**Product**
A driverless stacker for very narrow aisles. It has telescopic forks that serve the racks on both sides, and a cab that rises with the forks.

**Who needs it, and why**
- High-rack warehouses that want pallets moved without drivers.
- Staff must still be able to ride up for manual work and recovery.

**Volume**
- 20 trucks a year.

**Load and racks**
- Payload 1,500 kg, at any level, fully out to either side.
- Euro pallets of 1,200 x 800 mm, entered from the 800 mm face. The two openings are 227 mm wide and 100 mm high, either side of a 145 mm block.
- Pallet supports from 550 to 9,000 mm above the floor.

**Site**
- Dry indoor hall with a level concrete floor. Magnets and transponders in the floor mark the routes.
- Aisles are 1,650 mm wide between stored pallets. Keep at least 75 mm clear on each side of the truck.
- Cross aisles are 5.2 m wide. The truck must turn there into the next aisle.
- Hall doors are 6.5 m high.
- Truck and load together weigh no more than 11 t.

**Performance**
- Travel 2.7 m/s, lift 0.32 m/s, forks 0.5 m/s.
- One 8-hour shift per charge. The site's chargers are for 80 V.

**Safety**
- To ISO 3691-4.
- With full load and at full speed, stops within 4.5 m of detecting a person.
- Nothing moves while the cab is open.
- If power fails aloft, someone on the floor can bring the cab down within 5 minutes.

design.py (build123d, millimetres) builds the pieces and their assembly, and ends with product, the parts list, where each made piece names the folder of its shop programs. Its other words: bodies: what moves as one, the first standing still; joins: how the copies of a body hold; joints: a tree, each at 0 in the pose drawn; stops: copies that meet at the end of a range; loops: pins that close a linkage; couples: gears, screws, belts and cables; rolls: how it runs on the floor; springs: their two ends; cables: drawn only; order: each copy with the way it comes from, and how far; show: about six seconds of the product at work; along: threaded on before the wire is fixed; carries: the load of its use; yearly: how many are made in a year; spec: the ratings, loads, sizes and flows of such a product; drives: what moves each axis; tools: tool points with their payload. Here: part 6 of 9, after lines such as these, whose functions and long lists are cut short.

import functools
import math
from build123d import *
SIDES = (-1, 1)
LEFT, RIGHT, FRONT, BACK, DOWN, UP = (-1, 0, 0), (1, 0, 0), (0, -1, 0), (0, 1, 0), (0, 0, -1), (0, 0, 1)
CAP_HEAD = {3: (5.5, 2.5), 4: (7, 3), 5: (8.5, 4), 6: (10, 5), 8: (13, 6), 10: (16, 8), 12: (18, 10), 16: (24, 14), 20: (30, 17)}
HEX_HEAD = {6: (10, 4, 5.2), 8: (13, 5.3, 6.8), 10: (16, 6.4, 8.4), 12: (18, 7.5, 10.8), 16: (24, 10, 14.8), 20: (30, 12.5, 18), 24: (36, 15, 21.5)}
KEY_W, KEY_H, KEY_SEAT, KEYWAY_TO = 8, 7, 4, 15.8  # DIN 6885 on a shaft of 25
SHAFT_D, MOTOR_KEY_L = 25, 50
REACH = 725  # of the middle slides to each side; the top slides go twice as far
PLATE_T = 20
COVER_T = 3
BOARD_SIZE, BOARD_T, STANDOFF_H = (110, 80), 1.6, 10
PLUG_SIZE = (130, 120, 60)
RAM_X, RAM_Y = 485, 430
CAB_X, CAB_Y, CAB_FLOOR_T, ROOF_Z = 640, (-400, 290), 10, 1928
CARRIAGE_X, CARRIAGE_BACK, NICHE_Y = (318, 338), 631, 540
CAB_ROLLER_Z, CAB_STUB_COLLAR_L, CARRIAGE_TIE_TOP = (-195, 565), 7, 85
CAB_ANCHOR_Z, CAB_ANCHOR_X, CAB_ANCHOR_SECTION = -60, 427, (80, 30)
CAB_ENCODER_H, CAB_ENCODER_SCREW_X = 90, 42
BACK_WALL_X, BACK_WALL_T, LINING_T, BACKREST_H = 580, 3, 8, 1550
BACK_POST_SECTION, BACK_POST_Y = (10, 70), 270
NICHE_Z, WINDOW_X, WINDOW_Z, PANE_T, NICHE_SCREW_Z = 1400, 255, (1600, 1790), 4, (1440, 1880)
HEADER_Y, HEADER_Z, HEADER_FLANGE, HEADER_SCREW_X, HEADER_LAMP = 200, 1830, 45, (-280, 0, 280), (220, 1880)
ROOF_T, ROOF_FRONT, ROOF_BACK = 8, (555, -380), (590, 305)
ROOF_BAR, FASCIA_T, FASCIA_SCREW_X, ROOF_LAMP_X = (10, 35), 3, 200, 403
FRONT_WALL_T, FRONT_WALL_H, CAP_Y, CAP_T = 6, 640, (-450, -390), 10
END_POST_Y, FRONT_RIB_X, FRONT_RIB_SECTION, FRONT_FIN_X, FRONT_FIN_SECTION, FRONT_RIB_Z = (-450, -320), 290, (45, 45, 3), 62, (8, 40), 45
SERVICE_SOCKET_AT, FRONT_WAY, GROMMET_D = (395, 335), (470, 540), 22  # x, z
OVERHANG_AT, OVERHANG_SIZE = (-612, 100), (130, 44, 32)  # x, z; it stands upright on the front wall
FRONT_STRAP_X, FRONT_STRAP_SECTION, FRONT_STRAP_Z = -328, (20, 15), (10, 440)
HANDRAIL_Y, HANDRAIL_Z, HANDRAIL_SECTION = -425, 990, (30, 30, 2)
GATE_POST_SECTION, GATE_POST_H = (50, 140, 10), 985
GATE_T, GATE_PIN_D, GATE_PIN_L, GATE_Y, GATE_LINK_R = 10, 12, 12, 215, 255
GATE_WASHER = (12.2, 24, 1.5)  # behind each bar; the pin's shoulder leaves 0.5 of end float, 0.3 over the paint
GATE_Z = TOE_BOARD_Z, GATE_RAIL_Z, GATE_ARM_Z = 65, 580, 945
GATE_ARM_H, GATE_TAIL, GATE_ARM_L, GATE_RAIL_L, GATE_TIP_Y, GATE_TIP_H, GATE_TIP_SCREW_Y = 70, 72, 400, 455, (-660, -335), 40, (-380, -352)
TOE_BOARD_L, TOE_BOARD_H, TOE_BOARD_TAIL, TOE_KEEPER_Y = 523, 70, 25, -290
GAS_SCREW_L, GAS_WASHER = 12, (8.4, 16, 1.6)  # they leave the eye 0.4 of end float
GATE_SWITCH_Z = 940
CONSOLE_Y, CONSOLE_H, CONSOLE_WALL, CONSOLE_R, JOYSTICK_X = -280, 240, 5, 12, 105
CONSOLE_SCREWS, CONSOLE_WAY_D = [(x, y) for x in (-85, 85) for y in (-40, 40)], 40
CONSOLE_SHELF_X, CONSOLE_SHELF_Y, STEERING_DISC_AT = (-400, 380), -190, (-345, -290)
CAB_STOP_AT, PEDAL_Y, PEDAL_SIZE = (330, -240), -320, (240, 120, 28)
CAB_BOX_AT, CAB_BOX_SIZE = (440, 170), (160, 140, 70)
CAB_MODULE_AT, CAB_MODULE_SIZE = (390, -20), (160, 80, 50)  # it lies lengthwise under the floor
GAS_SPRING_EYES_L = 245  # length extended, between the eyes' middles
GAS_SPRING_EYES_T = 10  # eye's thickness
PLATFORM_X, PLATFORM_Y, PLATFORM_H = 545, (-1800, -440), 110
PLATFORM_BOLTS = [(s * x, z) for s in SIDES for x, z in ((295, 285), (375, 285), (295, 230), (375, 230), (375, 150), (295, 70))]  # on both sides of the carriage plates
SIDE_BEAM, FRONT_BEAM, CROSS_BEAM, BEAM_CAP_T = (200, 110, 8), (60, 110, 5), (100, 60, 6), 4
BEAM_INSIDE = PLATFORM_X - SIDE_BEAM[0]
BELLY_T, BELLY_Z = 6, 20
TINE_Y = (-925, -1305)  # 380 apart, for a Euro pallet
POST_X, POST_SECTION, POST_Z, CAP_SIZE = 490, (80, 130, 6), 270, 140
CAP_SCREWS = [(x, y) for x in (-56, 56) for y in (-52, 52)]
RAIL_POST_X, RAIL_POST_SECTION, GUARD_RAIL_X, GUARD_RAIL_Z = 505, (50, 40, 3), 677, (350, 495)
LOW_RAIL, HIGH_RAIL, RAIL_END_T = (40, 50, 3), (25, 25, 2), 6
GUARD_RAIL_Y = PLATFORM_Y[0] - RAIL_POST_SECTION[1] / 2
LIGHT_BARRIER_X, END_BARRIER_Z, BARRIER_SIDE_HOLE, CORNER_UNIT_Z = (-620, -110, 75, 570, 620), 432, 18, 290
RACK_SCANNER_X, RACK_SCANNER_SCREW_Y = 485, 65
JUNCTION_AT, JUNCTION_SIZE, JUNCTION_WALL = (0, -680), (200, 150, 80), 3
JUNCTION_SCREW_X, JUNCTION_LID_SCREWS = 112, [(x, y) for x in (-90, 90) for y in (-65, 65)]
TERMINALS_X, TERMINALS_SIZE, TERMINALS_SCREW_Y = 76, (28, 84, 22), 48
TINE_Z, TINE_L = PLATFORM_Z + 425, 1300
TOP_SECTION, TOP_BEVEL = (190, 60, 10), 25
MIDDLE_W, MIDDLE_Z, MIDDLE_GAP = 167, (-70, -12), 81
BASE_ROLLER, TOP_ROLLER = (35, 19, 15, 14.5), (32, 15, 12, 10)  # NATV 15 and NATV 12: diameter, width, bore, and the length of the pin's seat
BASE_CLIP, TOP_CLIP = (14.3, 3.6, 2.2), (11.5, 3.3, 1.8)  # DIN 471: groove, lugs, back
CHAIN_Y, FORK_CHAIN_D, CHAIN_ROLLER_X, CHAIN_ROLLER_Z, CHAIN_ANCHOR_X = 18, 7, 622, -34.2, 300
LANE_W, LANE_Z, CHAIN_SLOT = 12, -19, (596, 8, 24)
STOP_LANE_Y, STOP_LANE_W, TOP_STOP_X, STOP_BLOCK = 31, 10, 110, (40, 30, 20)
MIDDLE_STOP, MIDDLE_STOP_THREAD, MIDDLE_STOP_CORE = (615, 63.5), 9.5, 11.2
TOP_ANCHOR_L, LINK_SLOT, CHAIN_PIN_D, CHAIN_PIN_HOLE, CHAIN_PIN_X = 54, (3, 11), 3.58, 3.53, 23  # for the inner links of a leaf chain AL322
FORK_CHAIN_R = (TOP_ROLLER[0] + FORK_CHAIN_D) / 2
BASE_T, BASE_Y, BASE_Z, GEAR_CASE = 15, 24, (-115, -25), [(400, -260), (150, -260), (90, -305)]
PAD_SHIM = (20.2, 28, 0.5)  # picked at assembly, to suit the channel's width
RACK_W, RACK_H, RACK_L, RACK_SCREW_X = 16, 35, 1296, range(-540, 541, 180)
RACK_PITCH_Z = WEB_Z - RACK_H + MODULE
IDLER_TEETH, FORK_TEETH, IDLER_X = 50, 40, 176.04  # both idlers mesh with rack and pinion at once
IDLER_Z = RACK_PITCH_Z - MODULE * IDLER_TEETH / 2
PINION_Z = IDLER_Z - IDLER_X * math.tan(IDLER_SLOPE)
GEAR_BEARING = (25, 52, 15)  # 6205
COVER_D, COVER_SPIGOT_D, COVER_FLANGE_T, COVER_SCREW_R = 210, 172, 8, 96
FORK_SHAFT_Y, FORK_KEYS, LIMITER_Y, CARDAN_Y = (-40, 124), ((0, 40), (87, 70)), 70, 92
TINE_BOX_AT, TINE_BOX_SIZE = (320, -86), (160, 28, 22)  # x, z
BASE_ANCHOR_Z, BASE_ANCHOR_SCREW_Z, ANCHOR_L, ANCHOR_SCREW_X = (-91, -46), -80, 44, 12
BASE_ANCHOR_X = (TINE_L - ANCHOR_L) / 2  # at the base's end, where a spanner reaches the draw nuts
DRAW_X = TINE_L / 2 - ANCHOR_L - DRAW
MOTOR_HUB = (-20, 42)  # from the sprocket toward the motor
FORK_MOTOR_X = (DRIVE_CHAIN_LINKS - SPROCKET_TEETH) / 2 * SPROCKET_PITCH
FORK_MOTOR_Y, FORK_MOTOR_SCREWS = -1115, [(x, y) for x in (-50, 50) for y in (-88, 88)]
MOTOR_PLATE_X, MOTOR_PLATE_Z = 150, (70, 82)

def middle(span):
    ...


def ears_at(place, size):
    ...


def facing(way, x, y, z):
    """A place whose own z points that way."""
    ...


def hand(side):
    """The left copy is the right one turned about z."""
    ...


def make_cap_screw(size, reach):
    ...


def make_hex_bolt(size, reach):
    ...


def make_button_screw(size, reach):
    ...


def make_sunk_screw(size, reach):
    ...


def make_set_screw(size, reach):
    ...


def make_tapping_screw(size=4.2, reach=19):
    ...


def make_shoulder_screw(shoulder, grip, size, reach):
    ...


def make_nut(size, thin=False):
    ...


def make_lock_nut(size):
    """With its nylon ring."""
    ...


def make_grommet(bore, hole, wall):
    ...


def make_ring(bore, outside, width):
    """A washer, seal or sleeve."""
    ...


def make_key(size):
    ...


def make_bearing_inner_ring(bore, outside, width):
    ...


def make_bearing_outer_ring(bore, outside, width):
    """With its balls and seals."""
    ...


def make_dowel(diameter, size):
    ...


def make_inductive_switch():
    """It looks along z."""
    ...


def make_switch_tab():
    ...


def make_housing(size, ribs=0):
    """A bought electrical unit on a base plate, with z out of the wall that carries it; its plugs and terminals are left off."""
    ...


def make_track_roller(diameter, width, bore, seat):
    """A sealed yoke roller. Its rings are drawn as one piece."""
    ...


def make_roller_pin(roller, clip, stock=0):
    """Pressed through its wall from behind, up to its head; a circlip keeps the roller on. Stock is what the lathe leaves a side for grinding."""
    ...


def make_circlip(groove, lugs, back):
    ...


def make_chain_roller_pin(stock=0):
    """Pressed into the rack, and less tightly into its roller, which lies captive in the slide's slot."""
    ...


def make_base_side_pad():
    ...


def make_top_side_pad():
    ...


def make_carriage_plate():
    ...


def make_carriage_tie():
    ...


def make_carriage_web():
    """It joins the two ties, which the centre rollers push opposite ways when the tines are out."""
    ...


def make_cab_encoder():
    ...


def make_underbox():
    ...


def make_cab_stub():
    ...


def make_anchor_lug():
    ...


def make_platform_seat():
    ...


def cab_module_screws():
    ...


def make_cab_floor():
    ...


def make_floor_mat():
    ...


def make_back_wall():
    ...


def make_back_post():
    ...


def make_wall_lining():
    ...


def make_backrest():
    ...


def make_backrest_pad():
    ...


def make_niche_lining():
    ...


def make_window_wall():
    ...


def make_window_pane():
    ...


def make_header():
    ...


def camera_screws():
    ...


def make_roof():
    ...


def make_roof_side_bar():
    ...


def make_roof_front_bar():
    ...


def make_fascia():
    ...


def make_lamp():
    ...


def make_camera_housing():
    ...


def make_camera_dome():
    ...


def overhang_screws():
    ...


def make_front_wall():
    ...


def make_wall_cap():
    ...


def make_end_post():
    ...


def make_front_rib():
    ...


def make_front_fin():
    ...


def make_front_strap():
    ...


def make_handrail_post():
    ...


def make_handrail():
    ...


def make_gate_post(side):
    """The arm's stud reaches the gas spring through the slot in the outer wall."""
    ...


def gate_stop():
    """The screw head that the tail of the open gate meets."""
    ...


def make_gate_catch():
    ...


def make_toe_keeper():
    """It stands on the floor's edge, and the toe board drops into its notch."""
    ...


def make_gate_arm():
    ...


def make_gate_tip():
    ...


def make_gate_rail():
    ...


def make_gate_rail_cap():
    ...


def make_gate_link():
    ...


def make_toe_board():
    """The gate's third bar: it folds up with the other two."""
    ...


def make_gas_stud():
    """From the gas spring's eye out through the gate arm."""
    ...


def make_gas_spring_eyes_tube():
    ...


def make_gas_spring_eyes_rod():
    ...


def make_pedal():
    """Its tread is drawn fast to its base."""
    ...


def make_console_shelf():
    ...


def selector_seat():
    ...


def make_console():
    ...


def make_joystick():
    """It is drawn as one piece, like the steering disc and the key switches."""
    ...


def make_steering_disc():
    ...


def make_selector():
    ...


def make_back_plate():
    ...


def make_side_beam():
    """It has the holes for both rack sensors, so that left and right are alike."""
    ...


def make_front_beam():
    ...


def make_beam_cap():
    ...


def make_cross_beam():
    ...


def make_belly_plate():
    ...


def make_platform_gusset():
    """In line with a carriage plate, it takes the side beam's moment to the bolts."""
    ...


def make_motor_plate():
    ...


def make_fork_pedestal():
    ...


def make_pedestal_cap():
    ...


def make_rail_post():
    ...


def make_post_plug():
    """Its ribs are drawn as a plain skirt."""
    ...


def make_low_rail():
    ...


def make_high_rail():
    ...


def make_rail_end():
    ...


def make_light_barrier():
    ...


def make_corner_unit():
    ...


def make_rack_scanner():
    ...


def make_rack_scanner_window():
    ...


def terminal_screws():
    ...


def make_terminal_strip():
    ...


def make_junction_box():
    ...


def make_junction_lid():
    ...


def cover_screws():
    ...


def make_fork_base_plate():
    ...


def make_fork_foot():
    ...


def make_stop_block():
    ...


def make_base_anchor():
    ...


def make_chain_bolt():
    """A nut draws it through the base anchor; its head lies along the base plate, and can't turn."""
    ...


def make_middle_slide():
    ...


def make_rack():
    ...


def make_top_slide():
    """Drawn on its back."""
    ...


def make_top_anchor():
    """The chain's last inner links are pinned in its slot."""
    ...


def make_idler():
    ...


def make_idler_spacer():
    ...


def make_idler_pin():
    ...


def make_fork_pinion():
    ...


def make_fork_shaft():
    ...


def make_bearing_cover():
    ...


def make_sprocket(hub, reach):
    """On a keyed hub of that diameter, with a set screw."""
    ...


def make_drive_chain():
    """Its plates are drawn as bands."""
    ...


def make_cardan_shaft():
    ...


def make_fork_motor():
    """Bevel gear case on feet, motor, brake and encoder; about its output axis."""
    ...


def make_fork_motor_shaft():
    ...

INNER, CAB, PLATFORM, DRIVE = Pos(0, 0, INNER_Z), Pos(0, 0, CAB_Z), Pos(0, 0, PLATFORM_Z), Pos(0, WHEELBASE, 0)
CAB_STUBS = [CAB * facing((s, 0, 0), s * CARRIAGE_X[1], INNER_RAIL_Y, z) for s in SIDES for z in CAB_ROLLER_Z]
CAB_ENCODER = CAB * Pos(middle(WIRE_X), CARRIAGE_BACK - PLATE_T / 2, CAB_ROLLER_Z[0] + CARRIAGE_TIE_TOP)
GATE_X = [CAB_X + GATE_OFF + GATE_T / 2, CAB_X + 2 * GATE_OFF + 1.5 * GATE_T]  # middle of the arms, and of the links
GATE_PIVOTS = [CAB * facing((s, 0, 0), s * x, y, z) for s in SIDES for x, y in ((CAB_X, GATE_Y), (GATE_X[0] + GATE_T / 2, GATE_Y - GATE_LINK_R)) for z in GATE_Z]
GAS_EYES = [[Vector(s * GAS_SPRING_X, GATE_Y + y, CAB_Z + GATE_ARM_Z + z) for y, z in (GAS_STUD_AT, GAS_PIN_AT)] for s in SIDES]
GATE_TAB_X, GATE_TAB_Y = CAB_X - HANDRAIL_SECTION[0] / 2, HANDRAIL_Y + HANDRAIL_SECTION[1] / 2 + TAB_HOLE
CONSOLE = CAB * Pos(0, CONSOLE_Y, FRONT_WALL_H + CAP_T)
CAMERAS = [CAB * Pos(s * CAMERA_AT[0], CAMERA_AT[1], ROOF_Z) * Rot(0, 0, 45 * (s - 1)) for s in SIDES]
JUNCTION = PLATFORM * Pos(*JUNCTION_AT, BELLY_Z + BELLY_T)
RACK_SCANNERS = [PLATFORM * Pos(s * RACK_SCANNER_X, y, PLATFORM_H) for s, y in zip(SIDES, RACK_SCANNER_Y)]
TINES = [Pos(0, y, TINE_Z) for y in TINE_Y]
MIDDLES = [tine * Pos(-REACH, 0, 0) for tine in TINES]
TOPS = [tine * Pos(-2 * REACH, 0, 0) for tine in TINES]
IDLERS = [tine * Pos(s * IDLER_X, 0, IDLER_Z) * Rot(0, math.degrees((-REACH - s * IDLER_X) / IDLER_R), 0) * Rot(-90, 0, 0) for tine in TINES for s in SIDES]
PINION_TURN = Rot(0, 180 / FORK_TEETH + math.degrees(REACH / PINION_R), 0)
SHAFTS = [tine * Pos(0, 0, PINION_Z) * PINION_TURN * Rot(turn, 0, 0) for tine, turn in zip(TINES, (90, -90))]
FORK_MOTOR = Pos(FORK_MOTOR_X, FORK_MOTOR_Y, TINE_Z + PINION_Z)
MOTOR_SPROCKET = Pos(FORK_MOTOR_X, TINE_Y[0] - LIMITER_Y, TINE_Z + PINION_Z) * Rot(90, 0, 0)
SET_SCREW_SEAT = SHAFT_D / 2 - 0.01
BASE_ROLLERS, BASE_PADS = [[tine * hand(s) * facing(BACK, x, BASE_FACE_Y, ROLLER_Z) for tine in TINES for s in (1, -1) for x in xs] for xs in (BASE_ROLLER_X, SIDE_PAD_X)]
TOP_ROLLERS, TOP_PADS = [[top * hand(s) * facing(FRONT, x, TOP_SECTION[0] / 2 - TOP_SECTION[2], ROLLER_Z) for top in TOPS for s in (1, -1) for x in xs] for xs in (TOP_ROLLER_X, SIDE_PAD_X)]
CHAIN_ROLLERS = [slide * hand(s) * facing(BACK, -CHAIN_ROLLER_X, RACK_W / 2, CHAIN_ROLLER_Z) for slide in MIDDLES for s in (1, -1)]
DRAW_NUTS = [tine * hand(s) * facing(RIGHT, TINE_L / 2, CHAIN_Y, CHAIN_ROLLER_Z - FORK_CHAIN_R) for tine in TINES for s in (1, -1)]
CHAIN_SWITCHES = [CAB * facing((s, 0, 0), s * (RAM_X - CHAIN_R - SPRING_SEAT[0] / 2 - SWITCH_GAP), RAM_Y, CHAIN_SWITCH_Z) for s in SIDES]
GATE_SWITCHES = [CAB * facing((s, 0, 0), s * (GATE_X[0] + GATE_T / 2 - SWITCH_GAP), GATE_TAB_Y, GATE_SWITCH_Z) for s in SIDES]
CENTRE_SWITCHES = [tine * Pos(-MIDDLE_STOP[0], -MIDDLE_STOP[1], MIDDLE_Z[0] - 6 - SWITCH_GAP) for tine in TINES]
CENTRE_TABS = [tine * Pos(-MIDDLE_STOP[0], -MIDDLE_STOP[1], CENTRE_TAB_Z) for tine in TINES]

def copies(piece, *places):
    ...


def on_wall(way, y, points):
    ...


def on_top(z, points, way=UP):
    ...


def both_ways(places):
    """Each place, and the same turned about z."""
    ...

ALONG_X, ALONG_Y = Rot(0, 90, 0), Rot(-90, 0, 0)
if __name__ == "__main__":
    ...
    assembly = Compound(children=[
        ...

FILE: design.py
        *copies(make_inductive_switch(), *CHAIN_SWITCHES),  # Chain switch

        *copies(make_carriage_plate(), *[CAB * Pos(s * middle(CARRIAGE_X), 0, 0) for s in SIDES]),  # Carriage plate
        *copies(make_carriage_tie(), *[CAB * Pos(0, CARRIAGE_BACK - PLATE_T / 2, z) for z in CAB_ROLLER_Z]),  # Carriage tie
        CAB * Pos(0, CARRIAGE_BACK - PLATE_T / 2, 0) * make_carriage_web(),  # Carriage web-1
        CAB_ENCODER * make_cab_encoder(),  # Cab encoder-1
        *copies(make_cap_screw(6, 16), *[CAB_ENCODER * Pos(s * CAB_ENCODER_SCREW_X, 0, 6) for s in SIDES]),  # Long unit screw
        CAB * make_underbox(),  # Underbox-1
        *copies(make_cab_stub(), *CAB_STUBS),  # Cab stub
        *copies(make_anchor_lug(), *[CAB * Pos(s * CARRIAGE_X[1], RAM_Y, CAB_ANCHOR_Z) * hand(s) for s in SIDES]),  # Anchor lug
        PLATFORM * Pos(0, CAB_Y[0] - PLATE_T / 2, 0) * make_platform_seat(),  # Platform seat-1
        CAB * make_cab_floor(),  # Cab floor-1
        CAB * Pos(0, 0, CAB_FLOOR_T) * make_floor_mat(),  # Floor mat-1
        *copies(make_back_wall(), *[CAB * Pos(0, CAB_Y[1] + BACK_WALL_T / 2, 0) * hand(s) for s in SIDES]),  # Back wall
        *copies(make_back_post(), *[CAB * Pos(s * (BACK_WALL_X + BACK_POST_SECTION[0] / 2), BACK_POST_Y, CAB_FLOOR_T) for s in SIDES]),  # Back post
        *copies(make_wall_lining(), *[CAB * Pos(0, CAB_Y[1] - LINING_T / 2, 0) * hand(s) for s in SIDES]),  # Wall lining
        CAB * Pos(0, CAB_Y[1] + BACK_WALL_T / 2, 0) * make_backrest(),  # Backrest-1
        CAB * Pos(0, CAB_Y[1] - LINING_T / 2, 0) * make_backrest_pad(),  # Backrest pad-1
        *copies(make_niche_lining(), *[CAB * Pos(s * (CARRIAGE_X[0] - LINING_T / 2), 0, 0) for s in SIDES]),  # Niche lining
        CAB * Pos(0, NICHE_Y, 0) * make_window_wall(),  # Window wall-1
        CAB * Pos(0, NICHE_Y + BACK_WALL_T, middle(WINDOW_Z)) * make_window_pane(),  # Window pane-1
        *copies(make_button_screw(6, 16), *[CAB * p for p in on_wall(BACK, NICHE_Y + BACK_WALL_T, [(s * middle(CARRIAGE_X), z) for s in SIDES for z in NICHE_SCREW_Z])]),  # Window wall screw, thread lock
        CAB * Pos(0, 0, ROOF_Z) * make_roof(),  # Roof-1
        *copies(make_roof_side_bar(), *[CAB * Pos(s * (ROOF_FRONT[0] + ROOF_BACK[0] - ROOF_BAR[0]) / 2, (ROOF_FRONT[1] + ROOF_BACK[1]) / 2, ROOF_Z + ROOF_T) * Rot(0, 0, -s * math.degrees(math.atan2(ROOF_BACK[0] - ROOF_FRONT[0], ROOF_BACK[1] - ROOF_FRONT[1]))) for s in SIDES]),  # Roof side bar
        CAB * Pos(0, ROOF_FRONT[1], ROOF_Z + ROOF_T) * make_roof_front_bar(),  # Roof front bar-1
        CAB * Pos(0, ROOF_FRONT[1], ROOF_Z + ROOF_T) * make_fascia(),  # Fascia-1
        *copies(make_button_screw(6, 10), *[CAB * p for p in on_wall(FRONT, ROOF_FRONT[1] - FASCIA_T, [(s * FASCIA_SCREW_X, ROOF_Z + ROOF_T + ROOF_BAR[1] / 2) for s in SIDES])]),  # Fascia screw, thread lock
        CAB * Pos(0, HEADER_Y, ROOF_Z) * make_header(),  # Header-1
        *copies(make_button_screw(6, 10), *[CAB * p for p in on_top(ROOF_Z - COVER_T, [(x, HEADER_Y - 2 * HEADER_FLANGE / 3) for x in HEADER_SCREW_X], DOWN)]),  # Header screw, thread lock
        *copies(make_lamp(), *[CAB * facing(FRONT, s * x, y, z) for x, y, z in ((ROOF_LAMP_X, ROOF_FRONT[1] - FASCIA_T, ROOF_Z + ROOF_T + ROOF_BAR[1] / 2), (HEADER_LAMP[0], HEADER_Y, HEADER_LAMP[1])) for s in SIDES]),  # Work lamp
        *copies(make_lock_nut(8), *[CAB * facing(BACK, s * HEADER_LAMP[0], HEADER_Y + COVER_T, HEADER_LAMP[1]) for s in SIDES]),  # Lamp nut
        *copies(make_camera_housing(), *CAMERAS),  # Camera housing
        *copies(make_camera_dome(), *[camera * Pos(0, 0, -92) for camera in CAMERAS]),  # Camera dome
        *copies(make_cap_screw(6, 16), *[CAB * p for p in on_top(ROOF_Z + ROOF_T, camera_screws())]),  # Long unit screw
        CAB * Pos(0, CAB_Y[0], 0) * make_front_wall(),  # Front wall-1
        CAB * facing(FRONT, FRONT_WAY[0], CAB_Y[0] + FRONT_WALL_T, FRONT_WAY[1]) * make_grommet(GROMMET_D - 8, GROMMET_D, FRONT_WALL_T),  # Wall grommet-1
        CAB * Pos(0, 0, FRONT_WALL_H) * make_wall_cap(),  # Wall cap-1
        *copies(make_end_post(), *[CAB * Pos(s * (CAB_X + CAP_T / 2), middle(END_POST_Y), 0) for s in SIDES]),  # End post
        *copies(make_front_rib(), *[CAB * Pos(s * FRONT_RIB_X, CAB_Y[0] - FRONT_RIB_SECTION[1] / 2, FRONT_RIB_Z) for s in SIDES]),  # Front rib
        *copies(make_front_fin(), *[CAB * Pos(s * FRONT_FIN_X, CAB_Y[0] - FRONT_FIN_SECTION[1] / 2, FRONT_RIB_Z) for s in SIDES]),  # Front fin
        CAB * Pos(FRONT_STRAP_X, CAB_Y[0] - FRONT_STRAP_SECTION[1] / 2, FRONT_STRAP_Z[0]) * make_front_strap(),  # Front strap-1
        CAB * facing(FRONT, OVERHANG_AT[0], CAB_Y[0], OVERHANG_AT[1]) * Rot(0, 0, 90) * make_housing(OVERHANG_SIZE),  # Overhang sensor-1
        *copies(make_cap_screw(6, 12), *[CAB * p for p in on_wall(FRONT, CAB_Y[0] - 6, overhang_screws())]),  # Short unit screw
        CAB * facing(FRONT, SERVICE_SOCKET_AT[0], CAB_Y[0], SERVICE_SOCKET_AT[1]) * make_housing(PLUG_SIZE, 1),  # Platform socket-1
        *copies(make_cap_screw(6, 12), *[CAB * p for p in on_wall(FRONT, CAB_Y[0] - 6, ears_at(SERVICE_SOCKET_AT, PLUG_SIZE))]),  # Short unit screw
        *copies(make_handrail_post(), *[CAB * Pos(s * (CAB_X - HANDRAIL_SECTION[0] / 2), HANDRAIL_Y, FRONT_WALL_H + CAP_T) for s in SIDES]),  # Handrail post
        CAB * Pos(0, HANDRAIL_Y, HANDRAIL_Z - HANDRAIL_SECTION[1] / 2) * make_handrail(),  # Handrail-1
        CAB * Pos(GATE_POST_SECTION[0] / 2 - CAB_X, CAB_Y[1] - GATE_POST_SECTION[1] / 2, 0) * make_gate_post(-1),  # Left gate post-1
        CAB * Pos(CAB_X - GATE_POST_SECTION[0] / 2, CAB_Y[1] - GATE_POST_SECTION[1] / 2, 0) * make_gate_post(1),  # Right gate post-1
        *copies(make_gate_catch(), *[CAB * Pos(s * CAB_X, HANDRAIL_Y, GATE_ARM_Z - GATE_TIP_H / 2) * hand(s) for s in SIDES]),  # Gate catch
        *copies(make_gate_arm(), *[CAB * Pos(s * GATE_X[0], GATE_Y, GATE_ARM_Z) for s in SIDES]),  # Gate arm
        *copies(make_gate_tip(), *[CAB * Pos(s * (GATE_X[0] + GATE_T), GATE_Y, GATE_ARM_Z) for s in SIDES]),  # Gate tip
        *copies(make_button_screw(8, 20), *[CAB * facing((s, 0, 0), s * (GATE_X[0] + 1.5 * GATE_T), GATE_Y + y, GATE_ARM_Z) for s in SIDES for y in GATE_TIP_SCREW_Y]),  # Gate tip screw
        *copies(make_gate_rail(), *[CAB * Pos(s * GATE_X[0], GATE_Y, GATE_RAIL_Z) for s in SIDES]),  # Gate rail
        *copies(make_gate_rail_cap(), *[CAB * facing(BACK, s * GATE_X[0], GATE_Y - GATE_RAIL_L, GATE_RAIL_Z) for s in SIDES]),  # Gate rail cap
        *copies(make_gate_link(), *[CAB * Pos(s * GATE_X[1], GATE_Y - GATE_LINK_R, 0) for s in SIDES]),  # Gate link
        *copies(make_toe_board(), *[CAB * Pos(s * GATE_X[0], GATE_Y, TOE_BOARD_Z) for s in SIDES]),  # Toe board
        *copies(make_toe_keeper(), *[CAB * Pos(s * CAB_X, TOE_KEEPER_Y, 0) * hand(s) for s in SIDES]),  # Toe keeper
        *copies(make_shoulder_screw(GATE_PIN_D, GATE_PIN_L, 10, GATE_T), *GATE_PIVOTS),  # Gate pin, thread lock
        *copies(make_ring(*GATE_WASHER), *GATE_PIVOTS),  # Gate washer
        *copies(make_cap_screw(10, 12), *[CAB * facing((s, 0, 0), s * CAB_X, *gate_stop()) for s in SIDES]),  # Gate stop
        *copies(make_gas_stud(), *[facing((s, 0, 0), *upper) * Pos(0, 0, GAS_SPRING_EYES_T / 2) for s, (upper, _) in zip(SIDES, GAS_EYES)]),  # Gas spring stud
        *copies(make_shoulder_screw(8, GAS_SCREW_L, 6, 11), *[facing((-s, 0, 0), *upper) * Pos(0, 0, -GAS_SPRING_EYES_T / 2) for s, (upper, _) in zip(SIDES, GAS_EYES)]),  # Gas spring screw, thread lock
        *copies(make_ring(*GAS_WASHER), *[facing((s, 0, 0), *upper) * Pos(0, 0, GAS_SPRING_EYES_T / 2 - GAS_SCREW_L) for s, (upper, _) in zip(SIDES, GAS_EYES)]),  # Gas spring washer
        *copies(make_gas_spring_eyes_tube(), *[Plane(upper, lower - upper, RIGHT).location for upper, lower in GAS_EYES]),  # Gas spring tube
        *copies(make_gas_spring_eyes_rod(), *[Plane(lower, lower - upper, RIGHT).location * Pos(-GAS_SPRING_EYES_L, 0, 0) for upper, lower in GAS_EYES]),  # Gas spring rod
        *copies(make_dowel(8, GATE_POST_SECTION[0]), *[facing(RIGHT, s * (CAB_X - GATE_POST_SECTION[0] / 2) - GATE_POST_SECTION[0] / 2, lower.Y, lower.Z) for s, (_, lower) in zip(SIDES, GAS_EYES)]),  # Gas spring pin
        *copies(make_switch_tab(), *[CAB * facing(RIGHT, s * GATE_TAB_X, GATE_TAB_Y, GATE_SWITCH_Z) for s in SIDES]),  # Gate switch tab
        *copies(make_inductive_switch(), *GATE_SWITCHES),  # Gate switch
        CAB * Pos(0, PEDAL_Y, CAB_FLOOR_T) * make_pedal(),  # Dead-man pedal-1
        *copies(make_cap_screw(6, 16), *[CAB * p for p in on_top(CAB_FLOOR_T + 6, ears_at((0, PEDAL_Y), PEDAL_SIZE))]),  # Long unit screw
        CAB * Pos(0, 0, FRONT_WALL_H) * make_console_shelf(),  # Console shelf-1
        *copies(make_grommet(GROMMET_D - 8, GROMMET_D, CAP_T), *[CONSOLE * Pos(s * JOYSTICK_X, 0, -CAP_T) for s in SIDES]),  # Shelf grommet
        CONSOLE * make_console(),  # Console-1
        *copies(make_tapping_screw(), *[CONSOLE * p for p in on_top(-CAP_T, CONSOLE_SCREWS, DOWN)]),  # Console screw
        *copies(make_joystick(), *[CONSOLE * Pos(s * JOYSTICK_X, 0, CONSOLE_H) for s in SIDES]),  # Joystick
        CONSOLE * selector_seat() * make_selector(),  # Mode selector-1
        CAB * Pos(*STEERING_DISC_AT, FRONT_WALL_H + CAP_T) * make_steering_disc(),  # Steering disc-1
        CAB * facing(DOWN, *CAB_BOX_AT, 0) * make_housing(CAB_BOX_SIZE),  # Cab terminal box-1
        *copies(make_cap_screw(6, 16), *[CAB * p for p in on_top(-6, ears_at(CAB_BOX_AT, CAB_BOX_SIZE), DOWN)]),  # Long unit screw
        CAB * facing(DOWN, *CAB_MODULE_AT, 0) * Rot(0, 0, 90) * make_housing(CAB_MODULE_SIZE),  # Cab safety module-1
        *copies(make_cap_screw(6, 16), *[CAB * p for p in on_top(-6, cab_module_screws(), DOWN)]),  # Long unit screw

        PLATFORM * Pos(0, PLATFORM_Y[1] + PLATE_T / 2, 0) * make_back_plate(),  # Back plate-1
        *copies(make_hex_bolt(16, 40), *[PLATFORM * p for p in on_wall(FRONT, PLATFORM_Y[1], PLATFORM_BOLTS)]),  # Platform bolt, thread lock
        *copies(make_side_beam(), *[PLATFORM * Pos(s * (PLATFORM_X - SIDE_BEAM[0] / 2), middle(PLATFORM_Y) + FRONT_BEAM[0] / 2, PLATFORM_H / 2) * hand(s) for s in SIDES]),  # Side beam
        PLATFORM * Pos(0, PLATFORM_Y[0] + FRONT_BEAM[0] / 2, PLATFORM_H / 2) * make_front_beam(),  # Front beam-1
        *copies(make_beam_cap(), *[PLATFORM * Pos(s * (PLATFORM_X - BEAM_CAP_T / 2), PLATFORM_Y[0] + FRONT_BEAM[0] / 2, PLATFORM_H / 2) for s in SIDES]),  # Beam cap
        *copies(make_cross_beam(), *[PLATFORM * Pos(0, y, PLATFORM_H - 12 - CROSS_BEAM[1] / 2) for y in TINE_Y]),  # Cross beam
        PLATFORM * Pos(0, 0, BELLY_Z) * make_belly_plate(),  # Belly plate-1
        *copies(make_platform_gusset(), *[PLATFORM * Pos(s * (BEAM_INSIDE - PLATE_T / 2), 0, 0) for s in SIDES]),  # Platform gusset
        PLATFORM * Pos(0, 0, MOTOR_PLATE_Z[0]) * make_motor_plate(),  # Motor plate-1
        *copies(make_fork_pedestal(), *[PLATFORM * Pos(s * POST_X, y, PLATFORM_H) for y in TINE_Y for s in SIDES]),  # Fork pedestal
        *copies(make_pedestal_cap(), *[PLATFORM * Pos(s * POST_X, y, POST_Z) for y in TINE_Y for s in SIDES]),  # Pedestal cap
        *copies(make_hex_bolt(12, 40), *[PLATFORM * facing(DOWN, s * POST_X + a, y + b, POST_Z) for y in TINE_Y for s in SIDES for a, b in CAP_SCREWS]),  # Fork base screw, thread lock
        *copies(make_rail_post(), *[PLATFORM * Pos(s * RAIL_POST_X, GUARD_RAIL_Y, 0) for s in SIDES]),  # Rail post
        *copies(make_post_plug(), *[PLATFORM * Pos(s * RAIL_POST_X, GUARD_RAIL_Y, 0) for s in SIDES]),  # Post plug
        PLATFORM * Pos(0, GUARD_RAIL_Y, GUARD_RAIL_Z[0] + LOW_RAIL[1] / 2) * make_low_rail(),  # Low rail-1
        PLATFORM * Pos(0, GUARD_RAIL_Y, GUARD_RAIL_Z[1] - HIGH_RAIL[1] / 2) * make_high_rail(),  # High rail-1
        *copies(make_rail_end(), *[PLATFORM * Pos(s * (GUARD_RAIL_X - RAIL_END_T / 2), GUARD_RAIL_Y, 0) for s in SIDES]),  # Rail end
        *copies(make_light_barrier(), *[PLATFORM * Pos(x, GUARD_RAIL_Y, GUARD_RAIL_Z[1] - HIGH_RAIL[1]) for x in LIGHT_BARRIER_X], PLATFORM * Pos(-GUARD_RAIL_X - 18, GUARD_RAIL_Y, END_BARRIER_Z)),  # Light barrier
        *copies(make_cap_screw(6, 12), *[PLATFORM * Pos(x, GUARD_RAIL_Y, GUARD_RAIL_Z[1] - HIGH_RAIL[1] + HIGH_RAIL[2]) for x in LIGHT_BARRIER_X]),  # Short unit screw
        PLATFORM * facing(RIGHT, RAIL_END_T - GUARD_RAIL_X, GUARD_RAIL_Y, END_BARRIER_Z - BARRIER_SIDE_HOLE) * make_cap_screw(6, 14),  # End barrier screw-1
        PLATFORM * Pos(RAIL_POST_X - RAIL_POST_SECTION[0] / 2, GUARD_RAIL_Y, CORNER_UNIT_Z) * make_corner_unit(),  # Code reader-1
        *copies(make_cap_screw(6, 12), *[PLATFORM * facing(RIGHT, RAIL_POST_X - RAIL_POST_SECTION[0] / 2 + RAIL_POST_SECTION[2], GUARD_RAIL_Y, CORNER_UNIT_Z + s * 25) for s in SIDES]),  # Short unit screw
        *copies(make_rack_scanner(), *RACK_SCANNERS),  # Rack sensor
        *copies(make_rack_scanner_window(), *[at * Pos(0, 0, 112) for at in RACK_SCANNERS]),  # Rack sensor window
        *copies(make_cap_screw(6, 16), *[at * Pos(0, s * RACK_SCANNER_SCREW_Y, 6) for at in RACK_SCANNERS for s in SIDES]),  # Long unit screw
        JUNCTION * make_junction_box(),  # Junction box-1
        JUNCTION * Pos(0, 0, JUNCTION_SIZE[2]) * make_junction_lid(),  # Junction lid-1
        *copies(make_cap_screw(6, 12), *[JUNCTION * Pos(s * JUNCTION_SCREW_X, 0, 6) for s in SIDES]),  # Short unit screw
        JUNCTION * Pos(TERMINALS_X, 0, STANDOFF_H) * make_terminal_strip(),  # Terminal strip-1
        *copies(make_cap_screw(3, 6), *[JUNCTION * p for p in on_top(STANDOFF_H + BOARD_T, terminal_screws())]),  # Terminal strip screw
        *copies(make_cap_screw(6, 16), *[JUNCTION * Pos(x, y, JUNCTION_SIZE[2] + 6) for x, y in JUNCTION_LID_SCREWS]),  # Long unit screw

        *copies(make_fork_base_plate(), *[side * Pos(0, BASE_Y + BASE_T / 2, 0) for side in both_ways(TINES)]),  # Fork base plate
        *copies(make_fork_foot(), *[tine * Pos(s * POST_X, 0, BASE_Z[0]) for tine in TINES for s in SIDES]),  # Fork foot
        *copies(make_stop_block(), *[side * Pos(MIDDLE_STOP[0] - REACH - CAP_HEAD[6][0] / 2, BASE_Y + BASE_T, MIDDLE_Z[0] - 1.5) for side in both_ways(TINES)]),  # Stop block
        *copies(make_roller_pin(BASE_ROLLER, BASE_CLIP), *BASE_ROLLERS),  # Base roller pin
        *copies(make_track_roller(*BASE_ROLLER), *BASE_ROLLERS),  # Base roller
        *copies(make_circlip(*BASE_CLIP), *[pin * Pos(0, 0, BASE_ROLLER[1]) for pin in BASE_ROLLERS]),  # Base roller circlip
        *copies(make_base_side_pad(), *BASE_PADS),  # Base side pad
        *copies(make_base_anchor(), *[side * Pos(BASE_ANCHOR_X, CHAIN_Y, 0) for side in both_ways(TINES)]),  # Base anchor
        *copies(make_cap_screw(6, 25), *[side * facing(BACK, BASE_ANCHOR_X + s * ANCHOR_SCREW_X, BASE_Y + BASE_T, BASE_ANCHOR_SCREW_Z) for side in both_ways(TINES) for s in SIDES]),  # Base anchor screw
        *copies(make_chain_bolt(), *[side * facing(LEFT, DRAW_X, CHAIN_Y, CHAIN_ROLLER_Z - FORK_CHAIN_R) for side in both_ways(TINES)]),  # Chain tensioner
        *copies(make_nut(6), *DRAW_NUTS),  # Tensioner nut
        *copies(make_nut(6), *[nut * Pos(0, 0, HEX_HEAD[6][2]) for nut in DRAW_NUTS]),  # Tensioner lock nut
        *copies(make_switch_tab(), *CENTRE_TABS),  # Centre switch tab
        *copies(make_inductive_switch(), *CENTRE_SWITCHES),  # Centre switch
        *copies(make_housing(TINE_BOX_SIZE), *[tine * facing(FRONT, TINE_BOX_AT[0], -BASE_Y - BASE_T, TINE_BOX_AT[1]) for tine in TINES]),  # Tine plug box
        *copies(make_cap_screw(6, 16), *[tine * p for tine in TINES for p in on_wall(FRONT, -BASE_Y - BASE_T - 6, ears_at(TINE_BOX_AT, TINE_BOX_SIZE))]),  # Long unit screw
        *copies(make_middle_slide(), *MIDDLES),  # Middle slide
        *copies(make_rack(), *[slide * Pos(0, 0, RACK_PITCH_Z) * Rot(180, 0, 0) for slide in MIDDLES]),  # Rack
        *copies(make_sunk_screw(6, 20), *[slide * Pos(x, 0, MIDDLE_Z[1]) for slide in MIDDLES for x in RACK_SCREW_X]),  # Rack screw, thread lock
        *copies(make_chain_roller_pin(), *CHAIN_ROLLERS),  # Chain roller pin
        *copies(make_track_roller(*TOP_ROLLER), *CHAIN_ROLLERS),  # Chain roller
        *copies(make_cap_screw(6, 8), *[side * facing(DOWN, *MIDDLE_STOP, MIDDLE_Z[0]) for side in both_ways(MIDDLES)]),  # Middle stop screw, thread lock
        *copies(make_top_slide(), *[slide * Rot(180, 0, 0) for slide in TOPS]),  # Top slide
        *copies(make_roller_pin(TOP_ROLLER, TOP_CLIP), *TOP_ROLLERS),  # Top roller pin
        *copies(make_track_roller(*TOP_ROLLER), *TOP_ROLLERS),  # Top roller
        *copies(make_circlip(*TOP_CLIP), *[pin * Pos(0, 0, TOP_ROLLER[1]) for pin in TOP_ROLLERS]),  # Top roller circlip
        *copies(make_ring(*PAD_SHIM), *TOP_PADS),  # Side pad shim
        *copies(make_top_side_pad(), *[pad * Pos(0, 0, PAD_SHIM[2]) for pad in TOP_PADS]),  # Top side pad
        *copies(make_top_anchor(), *[side * Pos(CHAIN_ANCHOR_X, CHAIN_Y, -TOP_SECTION[2]) for side in both_ways(TOPS)]),  # Top anchor

        *copies(make_dowel(CHAIN_PIN_D, LANE_W - 2), *[side * facing(BACK, CHAIN_ANCHOR_X - CHAIN_PIN_X, CHAIN_Y + 1 - LANE_W / 2, CHAIN_ROLLER_Z + FORK_CHAIN_R) for side in both_ways(TOPS)]),  # Chain pin
        *copies(make_sunk_screw(5, 16), *[side * Pos(CHAIN_ANCHOR_X + s * ANCHOR_SCREW_X, CHAIN_Y, 0) for side in both_ways(TOPS) for s in SIDES]),  # Top anchor screw, thread lock
        *copies(make_set_screw(8, 16), *[side * Pos(TOP_STOP_X, STOP_LANE_Y, -1) for side in both_ways(TOPS)]),  # Top stop screw, thread lock
        *copies(make_idler(), *IDLERS),  # Idler
        *copies(make_bearing_outer_ring(*GEAR_BEARING), *[idler * Pos(0, 0, -GEAR_BEARING[2] / 2) for idler in IDLERS]),  # Idler bearing outer ring
        *copies(make_bearing_inner_ring(*GEAR_BEARING), *[idler * Pos(0, 0, -GEAR_BEARING[2] / 2) for idler in IDLERS]),  # Idler bearing inner ring
        *copies(make_idler_spacer(), *[idler * facing((0, 0, s), 0, 0, s * GEAR_BEARING[2] / 2) for idler in IDLERS for s in SIDES]),  # Idler spacer
        *copies(make_idler_pin(), *[tine * facing(FRONT, s * IDLER_X, BASE_Y + BASE_T, IDLER_Z) for tine in TINES for s in SIDES]),  # Idler pin
        *copies(make_fork_pinion(), *SHAFTS),  # Fork pinion
        *copies(make_fork_shaft(), *SHAFTS),  # Fork shaft
        *copies(make_key(FORK_KEYS[0][1]), *[shaft * Pos(SHAFT_D / 2 - KEY_SEAT, 0, FORK_KEYS[0][0]) for shaft in SHAFTS]),  # Pinion key
        *copies(make_key(FORK_KEYS[1][1]), *[shaft * Pos(SHAFT_D / 2 - KEY_SEAT, 0, FORK_KEYS[1][0]) for shaft in SHAFTS]),  # Coupling key
        *copies(make_set_screw(6, 10), *[at * facing(LEFT, -SET_SCREW_SEAT - 10, 0, y) for at, y in ((SHAFTS[0], 15), (SHAFTS[1], 15), (SHAFTS[0], CARDAN_Y + 15), (SHAFTS[1], CARDAN_Y + 15), (SHAFTS[0], CARDAN_Y - 7), (MOTOR_SPROCKET, MOTOR_HUB[1] - 6))]),  # Hub set screw, thread lock
        *copies(make_bearing_cover(), *[side * facing(BACK, 0, BASE_Y, PINION_Z) for side in both_ways(TINES)]),  # Bearing cover
        *copies(make_bearing_outer_ring(*GEAR_BEARING), *[side * facing(BACK, 0, BASE_Y, PINION_Z) for side in both_ways(TINES)]),  # Shaft bearing outer ring
        *copies(make_bearing_inner_ring(*GEAR_BEARING), *[side * facing(BACK, 0, BASE_Y, PINION_Z) for side in both_ways(TINES)]),  # Shaft bearing inner ring
        *copies(make_cap_screw(8, 20), *[side * p for side in both_ways(TINES) for p in on_wall(BACK, BASE_Y + BASE_T + COVER_FLANGE_T, cover_screws())]),  # Bearing cover screw
        SHAFTS[0] * Pos(0, 0, LIMITER_Y) * make_sprocket(90, (-16, CARDAN_Y - LIMITER_Y - 1)),  # Torque limiter-1
        Pos(0, middle(TINE_Y), TINE_Z + PINION_Z) * PINION_TURN * Rot(90, 0, 0) * make_cardan_shaft(),  # Cardan shaft-1
        FORK_MOTOR * make_fork_motor(),  # Fork motor-1
        FORK_MOTOR * ALONG_Y * make_fork_motor_shaft(),  # Fork motor shaft-1
        *copies(make_hex_bolt(10, 25), *[PLATFORM * Pos(FORK_MOTOR_X + x, FORK_MOTOR_Y + y, MOTOR_PLATE_Z[1] + 13) for x, y in FORK_MOTOR_SCREWS]),  # Fork motor bolt, thread lock
        MOTOR_SPROCKET * make_sprocket(55, MOTOR_HUB),  # Motor sprocket-1
        MOTOR_SPROCKET * Pos(-FORK_MOTOR_X / 2, 0, 0) * make_drive_chain(),  # Drive chain-1
    ])


# Bill of materials

ORANGE, DARK, GREY, BLACK, WHITE = "#f04a1c paint", "#4a4f54 paint", "#737a7d paint", "black paint", "white paint"
S355, S235, C45, CRMO, ALUMINIUM = "structural steel S355", "mild steel S235", "steel C45", "alloy steel 42CrMo4", "aluminium 5052-H32"
YELLOW, BLACK_PLASTIC, WHITE_PLASTIC, ZINC = "#f2c500 plastic", "black plastic", "white plastic", "zinc steel"

MADE = [
    (S355, ORANGE, {"Foot plate": 1, "Wheel arm": 2, "Wheel guard": 2, "Guard rib": 2, "Arm web": 2, "Side wall": 2, "Cheek": 2, "Ram pedestal": 2, "Scanner post": 1, "Stay seat": 2, "Rear shelf": 1, "Tilt block": 2, "Battery lock": 4, "Battery bar": 2, "Mast flange": 2}),
    (S355, ORANGE, {"Carriage plate": 2, "Carriage tie": 2, "Carriage web": 1, "Underbox": 1, "Cab stub": 4, "Anchor lug": 2, "Platform seat": 1, "Cab floor": 1, "Roof": 1, "Gate arm": 2, "Gas spring stud": 2, "Gate rail": 2}),
    (S235, ORANGE, {"Battery door": 2, "Door hook": 8, "Battery lid": 1, "Corner cover": 2, "Deck": 1, "Hood": 1, "Rear cover": 1, "Cabinet shell": 1, "Cabinet side": 2, "Cabinet strip": 4, "Cabinet door": 1}),
    (S235, ORANGE, {"Back wall": 2, "Back post": 2, "Backrest": 1, "Roof front bar": 1, "Front wall": 1, "Wall cap": 1, "End post": 2, "Front rib": 2, "Front fin": 2, "Front strap": 1, "Console shelf": 1}),
    (S235, ORANGE, {"Handrail post": 2, "Handrail": 1, "Left gate post": 1, "Right gate post": 1, "Gate catch": 2, "Gate switch tab": 2, "Toe board": 2, "Toe keeper": 2}),
    (S355, DARK, {"Floor plate": 1, "Skirt": 2, "Ledge": 2, "Front bulkhead": 1, "Rear bulkhead": 1, "Rear bumper": 1, "Wheel axle": 2, "Battery bearer": 2, "Battery guide": 2}),
    (S355, DARK, {"Drive bearer": 2, "Pump shelf": 1, "Stay lug": 4, "Cover block": 4, "Drive plate": 1, "Stay tube": 2, "Stay plug": 4}),
    (S355, DARK, {"Fixed rail": 2, "Fixed centre rail": 1, "Mast tie": 8, "Tie web": 2, "Tie cheek": 4, "Mast lug": 2, "Ram guide": 4, "Anchor plate": 2, "Tension lug": 2}),
    (S355, DARK, {"Roller stub": 4, "Side stub": 4, "Pad boss": 2, "Ram tube": 2, "Ram foot": 2, "Ram collar": 2}),
    (S355, DARK, {"Inner rail": 4, "Inner centre rail": 1, "Lower mast wall": 1, "Upper mast wall": 1, "Mast rib": 12, "Mast brace": 2, "Head back cheek": 2, "Head packer": 2, "Head front cheek": 2, "Head block": 2, "Head bridge": 2, "Cab stop": 2}),
    (S235, DARK, {"Mast band": 6, "Reflector shelf": 1, "Reflector tab": 1, "Roof side bar": 2, "Scanner bracket": 2, "Tank base": 1, "Tank front wall": 1, "Tank back wall": 1, "Tank lid": 1, "Suction socket": 1, "Drain socket": 1}),
    (S355, GREY, {"Back plate": 1, "Side beam": 2, "Front beam": 1, "Cross beam": 2, "Platform gusset": 2, "Motor plate": 1, "Fork pedestal": 4, "Pedestal cap": 4, "Fork foot": 4, "Stop block": 4, "Top slide": 2}),
    (S235, GREY, {"Beam cap": 2, "Belly plate": 1, "Rail post": 2, "Low rail": 1, "High rail": 1, "Rail end": 2, "Centre switch tab": 2}),
    (CRMO, GREY, {"Fork base plate": 4}),
    (S235, BLACK, {"Window wall": 1, "Fascia": 1, "Header": 1}),
    (S355, BLACK, {"Gate tip": 2}),
    (S235, WHITE, {"Gate link": 2}),
    (S235, ZINC, {"Sensor strip": 1, "Tension bar": 1}),
    (S355, ZINC, {"Wheel spacer": 2, "Axle cap": 2, "Spring seat": 2, "Ram gland": 2, "Base anchor": 4, "Top anchor": 4}),
    (S355, "blackened steel", {"Wheel sleeve": 2, "Bearing cover": 4, "Pulley spacer": 4, "Pulley sleeve": 2, "Chain guard sleeve": 2, "Idler spacer": 8}),
    (S355, "steel", {"Stop tube": 2}),
    (C45, "blackened steel", {"Steering stop": 2, "Pulley pin": 2, "Idler pin": 4}),
    (CRMO, "blackened steel", {"Ring gear": 1, "Steering pinion": 1, "Chain pulley": 2, "Idler": 4, "Fork pinion": 2, "Fork shaft": 2}),
    (CRMO, "steel", {"Middle slide": 2, "Rack": 2, "Base roller pin": 16, "Top roller pin": 24, "Chain roller pin": 4}),
    ("spring steel", "blackened steel", {"Slack chain spring": 2, "Cable spring": 2}),
    ("phosphor bronze", "bronze", {"Thrust pad": 2, "Base side pad": 16, "Top side pad": 16}),
    ("hardened shaft steel", "chrome", {"Ram rod": 2}),
    ("cast iron", "cast iron", {"Ram piston": 2}),
    (ALUMINIUM, "aluminium", {"Mounting plate": 1, "Cooling plate": 1}),
    ("acetal (POM)", BLACK_PLASTIC, {"Cable pulley": 1}),
    ("rubber", "black rubber", {"Floor mat": 1}),
    ("foam", "black foam", {"Wall lining": 2, "Backrest pad": 1, "Niche lining": 2}),
    ("acrylic", "clear", {"Window pane": 1}),
    ("HDPE", BLACK_PLASTIC, {"Console": 1}),
    ("FR4", "green plastic", {"IO board": 2}),
]

# Like screws share a line of the parts list; each use takes the next numbers, in the order of the assembly
UNIT_SCREWS = {
    "Short unit screw": {"Mounting plate screw": 4, "Controller screw": 6, "Height encoder screw": 2, "Reflector screw": 2, "Overhang sensor screw": 2, "Socket screw": 2, "Light barrier screw": 5, "Code reader screw": 2, "Junction box screw": 2},
    "Long unit screw": {"Battery plug screw": 2, "Reserve battery screw": 2, "Cab encoder screw": 2, "Camera screw": 4, "Pedal screw": 2, "Terminal box screw": 4, "Safety module screw": 2, "Rack sensor screw": 4, "Junction lid screw": 4, "Plug box screw": 4},
    "Heavy unit screw": {"Cabinet screw": 4, "Floor sensor screw": 4, "Tank screw": 4, "Filter screw": 2},
}
STANDARD = {
    "ISO4762 M3x6": {"Board screw": 8, "Terminal strip screw": 2},
    "ISO4762 M5x12": {"Encoder screw": 2},
    "ISO4762 M6x12": {"Short unit screw": sum(UNIT_SCREWS["Short unit screw"].values())},
    "ISO4762 M6x14": {"Inverter screw": 28, "End barrier screw": 1},
    "ISO4762 M6x16": {"Long unit screw": sum(UNIT_SCREWS["Long unit screw"].values())},
    "ISO4762 M6x25": {"Base anchor screw": 8},
    "ISO4762 M6x35": {"Shelf screw": 2},
    "ISO4762 M6x80": {"Lowering valve screw": 2},
    "ISO4762 M6x8": {"Middle stop screw, thread lock": 4},
    "ISO4762 M8x16": {"Track screw": 4},
    "ISO4762 M8x20": {"Heavy unit screw": sum(UNIT_SCREWS["Heavy unit screw"].values()), "Bearing cover screw": 16},
    "ISO4762 M8x25": {"Cooling plate screw": 4},
    "ISO4762 M8x30": {"Steering motor screw": 4},
    "ISO4762 M8x80": {"Magnet bar screw": 2, "Aisle sensor screw": 2, "Brake screw": 3},
    "ISO4762 M8x100": {"Valve screw": 4},
    "ISO4762 M10x12": {"Gate stop": 2},
    "ISO4762 M10x30": {"Axle screw, thread lock": 6},
    "ISO4762 M10x35": {"Pump screw": 2},
    "ISO4762 M10x45": {"Outer ring screw": 12, "Ring gear screw, thread lock": 12},
    "ISO4762 M10x70": {"Rotor screw, thread lock": 8},
    "ISO4762 M12x35": {"Motor screw": 8, "Head screw, thread lock": 8},
    "ISO4762 M12x45": {"Wheel brake screw, thread lock": 4},
    "ISO4762 M12x50": {"Drive plate screw": 8, "Steering stop screw, thread lock": 2},
    "ISO4762 M12x55": {"Gearbox screw, thread lock": 6},
    "ISO4762 M12x110": {"Chain guard screw": 2},
    "ISO4762 M16x70": {"Piston screw, thread lock": 2},
    "ISO4017 M10x20": {"End bolt, thread lock": 5},
    "ISO4017 M10x25": {"Fork motor bolt, thread lock": 4},
    "ISO4017 M12x25": {"Pin bolt, thread lock": 2},
    "ISO4017 M12x40": {"Fork base screw, thread lock": 16},
    "ISO4017 M12x100": {"Lock bolt": 4},
    "ISO4017 M16x35": {"Centre rail bolt, thread lock": 4},
    "ISO4017 M16x40": {"Wheel bolt, thread lock": 7, "Platform bolt, thread lock": 12},
    "ISO4017 M20x40": {"Mast bolt, thread lock": 8},
    "ISO4017 M20x80": {"Stay bolt": 4},
    "ISO4017 M24x80": {"Tilt foot": 2},
    "ISO7380 M6x8": {"Strip top screw": 2},
    "ISO7380 M6x10": {"Cabinet door screw": 4, "Fascia screw, thread lock": 2, "Header screw, thread lock": 3},
    "ISO7380 M6x16": {"Rear cover screw": 4, "Window wall screw, thread lock": 4},
    "ISO7380 M8x16": {"Lid screw": 6, "Hood screw": 10, "Bracket screw": 4, "Scanner screw": 8, "Sensor strip screw": 2},
    "ISO7380 M8x20": {"Gate tip screw": 4},
    "ISO10642 M5x16": {"Top anchor screw, thread lock": 8},
    "ISO10642 M6x20": {"Rack screw, thread lock": 14},
    "ISO4026 M6x10": {"Hub set screw, thread lock": 6},
    "ISO4026 M8x16": {"Top stop screw, thread lock": 4},
    "ISO4026 M10x30": {"Ram set screw, thread lock": 2},
    "ISO4026 M16x50": {"Pad screw": 2},
    "ISO2338 8x50": {"Gas spring pin": 2},
    "ISO7089 M8": {"Gas spring washer": 2},
    "ISO7040 M8": {"Lamp nut": 2},
    "ISO4032 M20": {"Anchor nut": 10},
    "ISO7040 M20": {"Stay nut": 4},
    "ISO4032 M6": {"Tensioner nut": 4, "Tensioner lock nut": 4},
    "ISO4035 M16": {"Panel nut": 5, "Pad lock nut": 2},
    "ISO4035 M20": {"Anchor lock nut": 2},
    "ISO4035 M24": {"Stay lock nut": 4, "Tilt foot lock nut": 2},
    "TAPPING 4.2x19": {"Console screw": 4},
    "BEARING 6205": {"Idler bearing outer ring": 4, "Idler bearing inner ring": 4, "Shaft bearing outer ring": 4, "Shaft bearing inner ring": 4},
}

STEEL, IRON, CASE, PLASTIC, RUBBER = ("steel", "steel"), ("cast iron", DARK), ("aluminium", "aluminium"), ("PC", BLACK_PLASTIC), ("rubber NBR", "black rubber")
PLATED, TYRE, WHITE_CASE, YELLOW_CASE, MOTOR_CASE = ("steel", ZINC), ("polyurethane", "#b98d5e plastic"), ("PC", WHITE_PLASTIC), ("aluminium", YELLOW), ("aluminium", BLACK)
URETHANE, CLIP = ("polyurethane rubber", "black rubber"), ("spring steel", "blackened spring steel")

# As sold: for each of its pieces the count, the look and the grams
UNITS = {
    "load wheel 380 x 180, polyurethane of 95 Shore A on iron, 6000 kg": {"Load wheel": (2, ("cast iron", ORANGE), 46000), "Load tyre": (2, TYRE, 8200)},
    "multi-disc spring brake 24 V 60 W, 500 N m, for a load wheel": {"Wheel brake": (2, ("steel", "blackened steel"), 10000), "Wheel brake rotor": (2, STEEL, 4000)},
    "drive wheel 400 x 160, polyurethane on iron, 4200 kg": {"Drive wheel": (1, IRON, 30000), "Drive tyre": (1, TYRE, 7800)},
    "taper roller bearing 32210, 50 x 90 x 24.75": {"Wheel bearing outer ring": (4, STEEL, 210), "Wheel bearing inner ring": (4, STEEL, 410)},
    "shim ring DIN 988 50 x 62 x 1": {"Wheel shim": (2, STEEL, 8)},
    "shaft seal 65 x 90 x 10 NBR": {"Wheel seal": (4, RUBBER, 45)},
    "ball bearing 6208-2RS, 40 x 80 x 18": {"Pulley bearing outer ring": (4, STEEL, 250), "Pulley bearing inner ring": (4, STEEL, 120)},
    "sealed crossed roller bearing 160 x 295 x 35": {"Slewing bearing outer ring": (1, STEEL, 6200), "Slewing bearing inner ring": (1, STEEL, 5200)},
    "spur and bevel wheel gearbox 22:1, 1400 N m": {"Gearbox housing": (1, IRON, 62000), "Gearbox input": (1, STEEL, 1600), "Gearbox lay shaft": (1, STEEL, 10000), "Gearbox output": (1, STEEL, 14500)},
    "induction motor 80 V 8.5 kW, 2900 rpm": {"Traction motor": (1, MOTOR_CASE, 54000), "Traction rotor": (1, STEEL, 21000)},
    "spring brake 24 V 50 W, 60 N m": {"Brake": (1, ("steel", "blackened steel"), 8000), "Brake disc": (1, STEEL, 600)},
    "two-channel hollow shaft encoder 24 V, 1024 pulses": {"Traction encoder": (1, CASE, 250)},
    "planetary gear motor 80 V 1 kW, 60:1, with two-channel absolute encoder": {"Steering motor": (1, MOTOR_CASE, 15000), "Steering motor shaft": (1, STEEL, 700)},
    "bevel gear motor 80 V 1.1 kW, 48:1, with brake and absolute encoder": {"Fork motor": (1, ("aluminium", DARK), 21000), "Fork motor shaft": (1, STEEL, 2300)},
    "pump motor 80 V 21 kW, with speed sensor": {"Pump motor": (1, MOTOR_CASE, 78000)},
    "gear pump 33 cm3, 230 bar": {"Gear pump": (1, CASE, 5700)},
    "lift valve block 24 V, with seat, lowering and relief valves, 100 bar": {"Valve block": (1, CASE, 9500)},
    "hand needle valve G1/4, 350 bar, with a 2 mm orifice": {"Emergency lowering valve": (1, PLATED, 1150), "Emergency lowering knob": (1, ("PA6", "#d0281e plastic"), 25)},
    "tank top return filter 100 l/min, with breather and hose outlet": {"Return filter": (1, CASE, 1300)},
    "hose fitting M42x2, for a hose of 35, with seal": {"Suction fitting": (1, PLATED, 210)},
    "screw plug M24x1.5, with seal": {"Drain plug": (1, PLATED, 130)},
    "taper plug DIN 906 M8x1": {"Bleed plug": (2, STEEL, 3)},
    "hose burst valve M20x1.5, in an elbow": {"Burst valve": (2, PLATED, 450)},
    "bonded seal M20, 20.7 x 28 x 1.5, nitrile, 400 bar": {"Port seal ring": (2, PLATED, 2.2), "Port seal lip": (2, RUBBER, 0.17)},
    "rod seal 75 x 85 x 7 polyurethane": {"Rod seal": (2, URETHANE, 10)},
    "wiper 75 x 83 x 7 NBR, in a steel case": {"Wiper": (2, RUBBER, 8)},
    "guide tape 25 x 2.5, PTFE with bronze": {"Rod guide tape": (2, ("PTFE", "brown plastic"), 44)},
    "O-ring 80 x 3 NBR": {"Gland O-ring": (2, RUBBER, 2)},
    "rubber grommet 14 x 22, for a wall of 6": {"Wall grommet": (1, RUBBER, 4)},
    "rubber grommet 50 x 60, for a wall of 5": {"Cabinet grommet": (2, RUBBER, 14)},
    "cable gland M20x1.5, brass, for 8 to 13": {"Mast cable gland": (2, ("brass", "nickel"), 40)},
    "rubber grommet 14 x 22, for a wall of 10": {"Shelf grommet": (2, RUBBER, 6)},
    "rubber end cap for flat bar 60 x 10": {"Gate rail cap": (2, RUBBER, 16)},
    "tube end plug for tube 50 x 40 x 3": {"Post plug": (2, ("LDPE", BLACK_PLASTIC), 13)},
    "polyurethane buffer 60 x 45, 90 Shore A, M10": {"Mast buffer": (2, URETHANE, 190)},
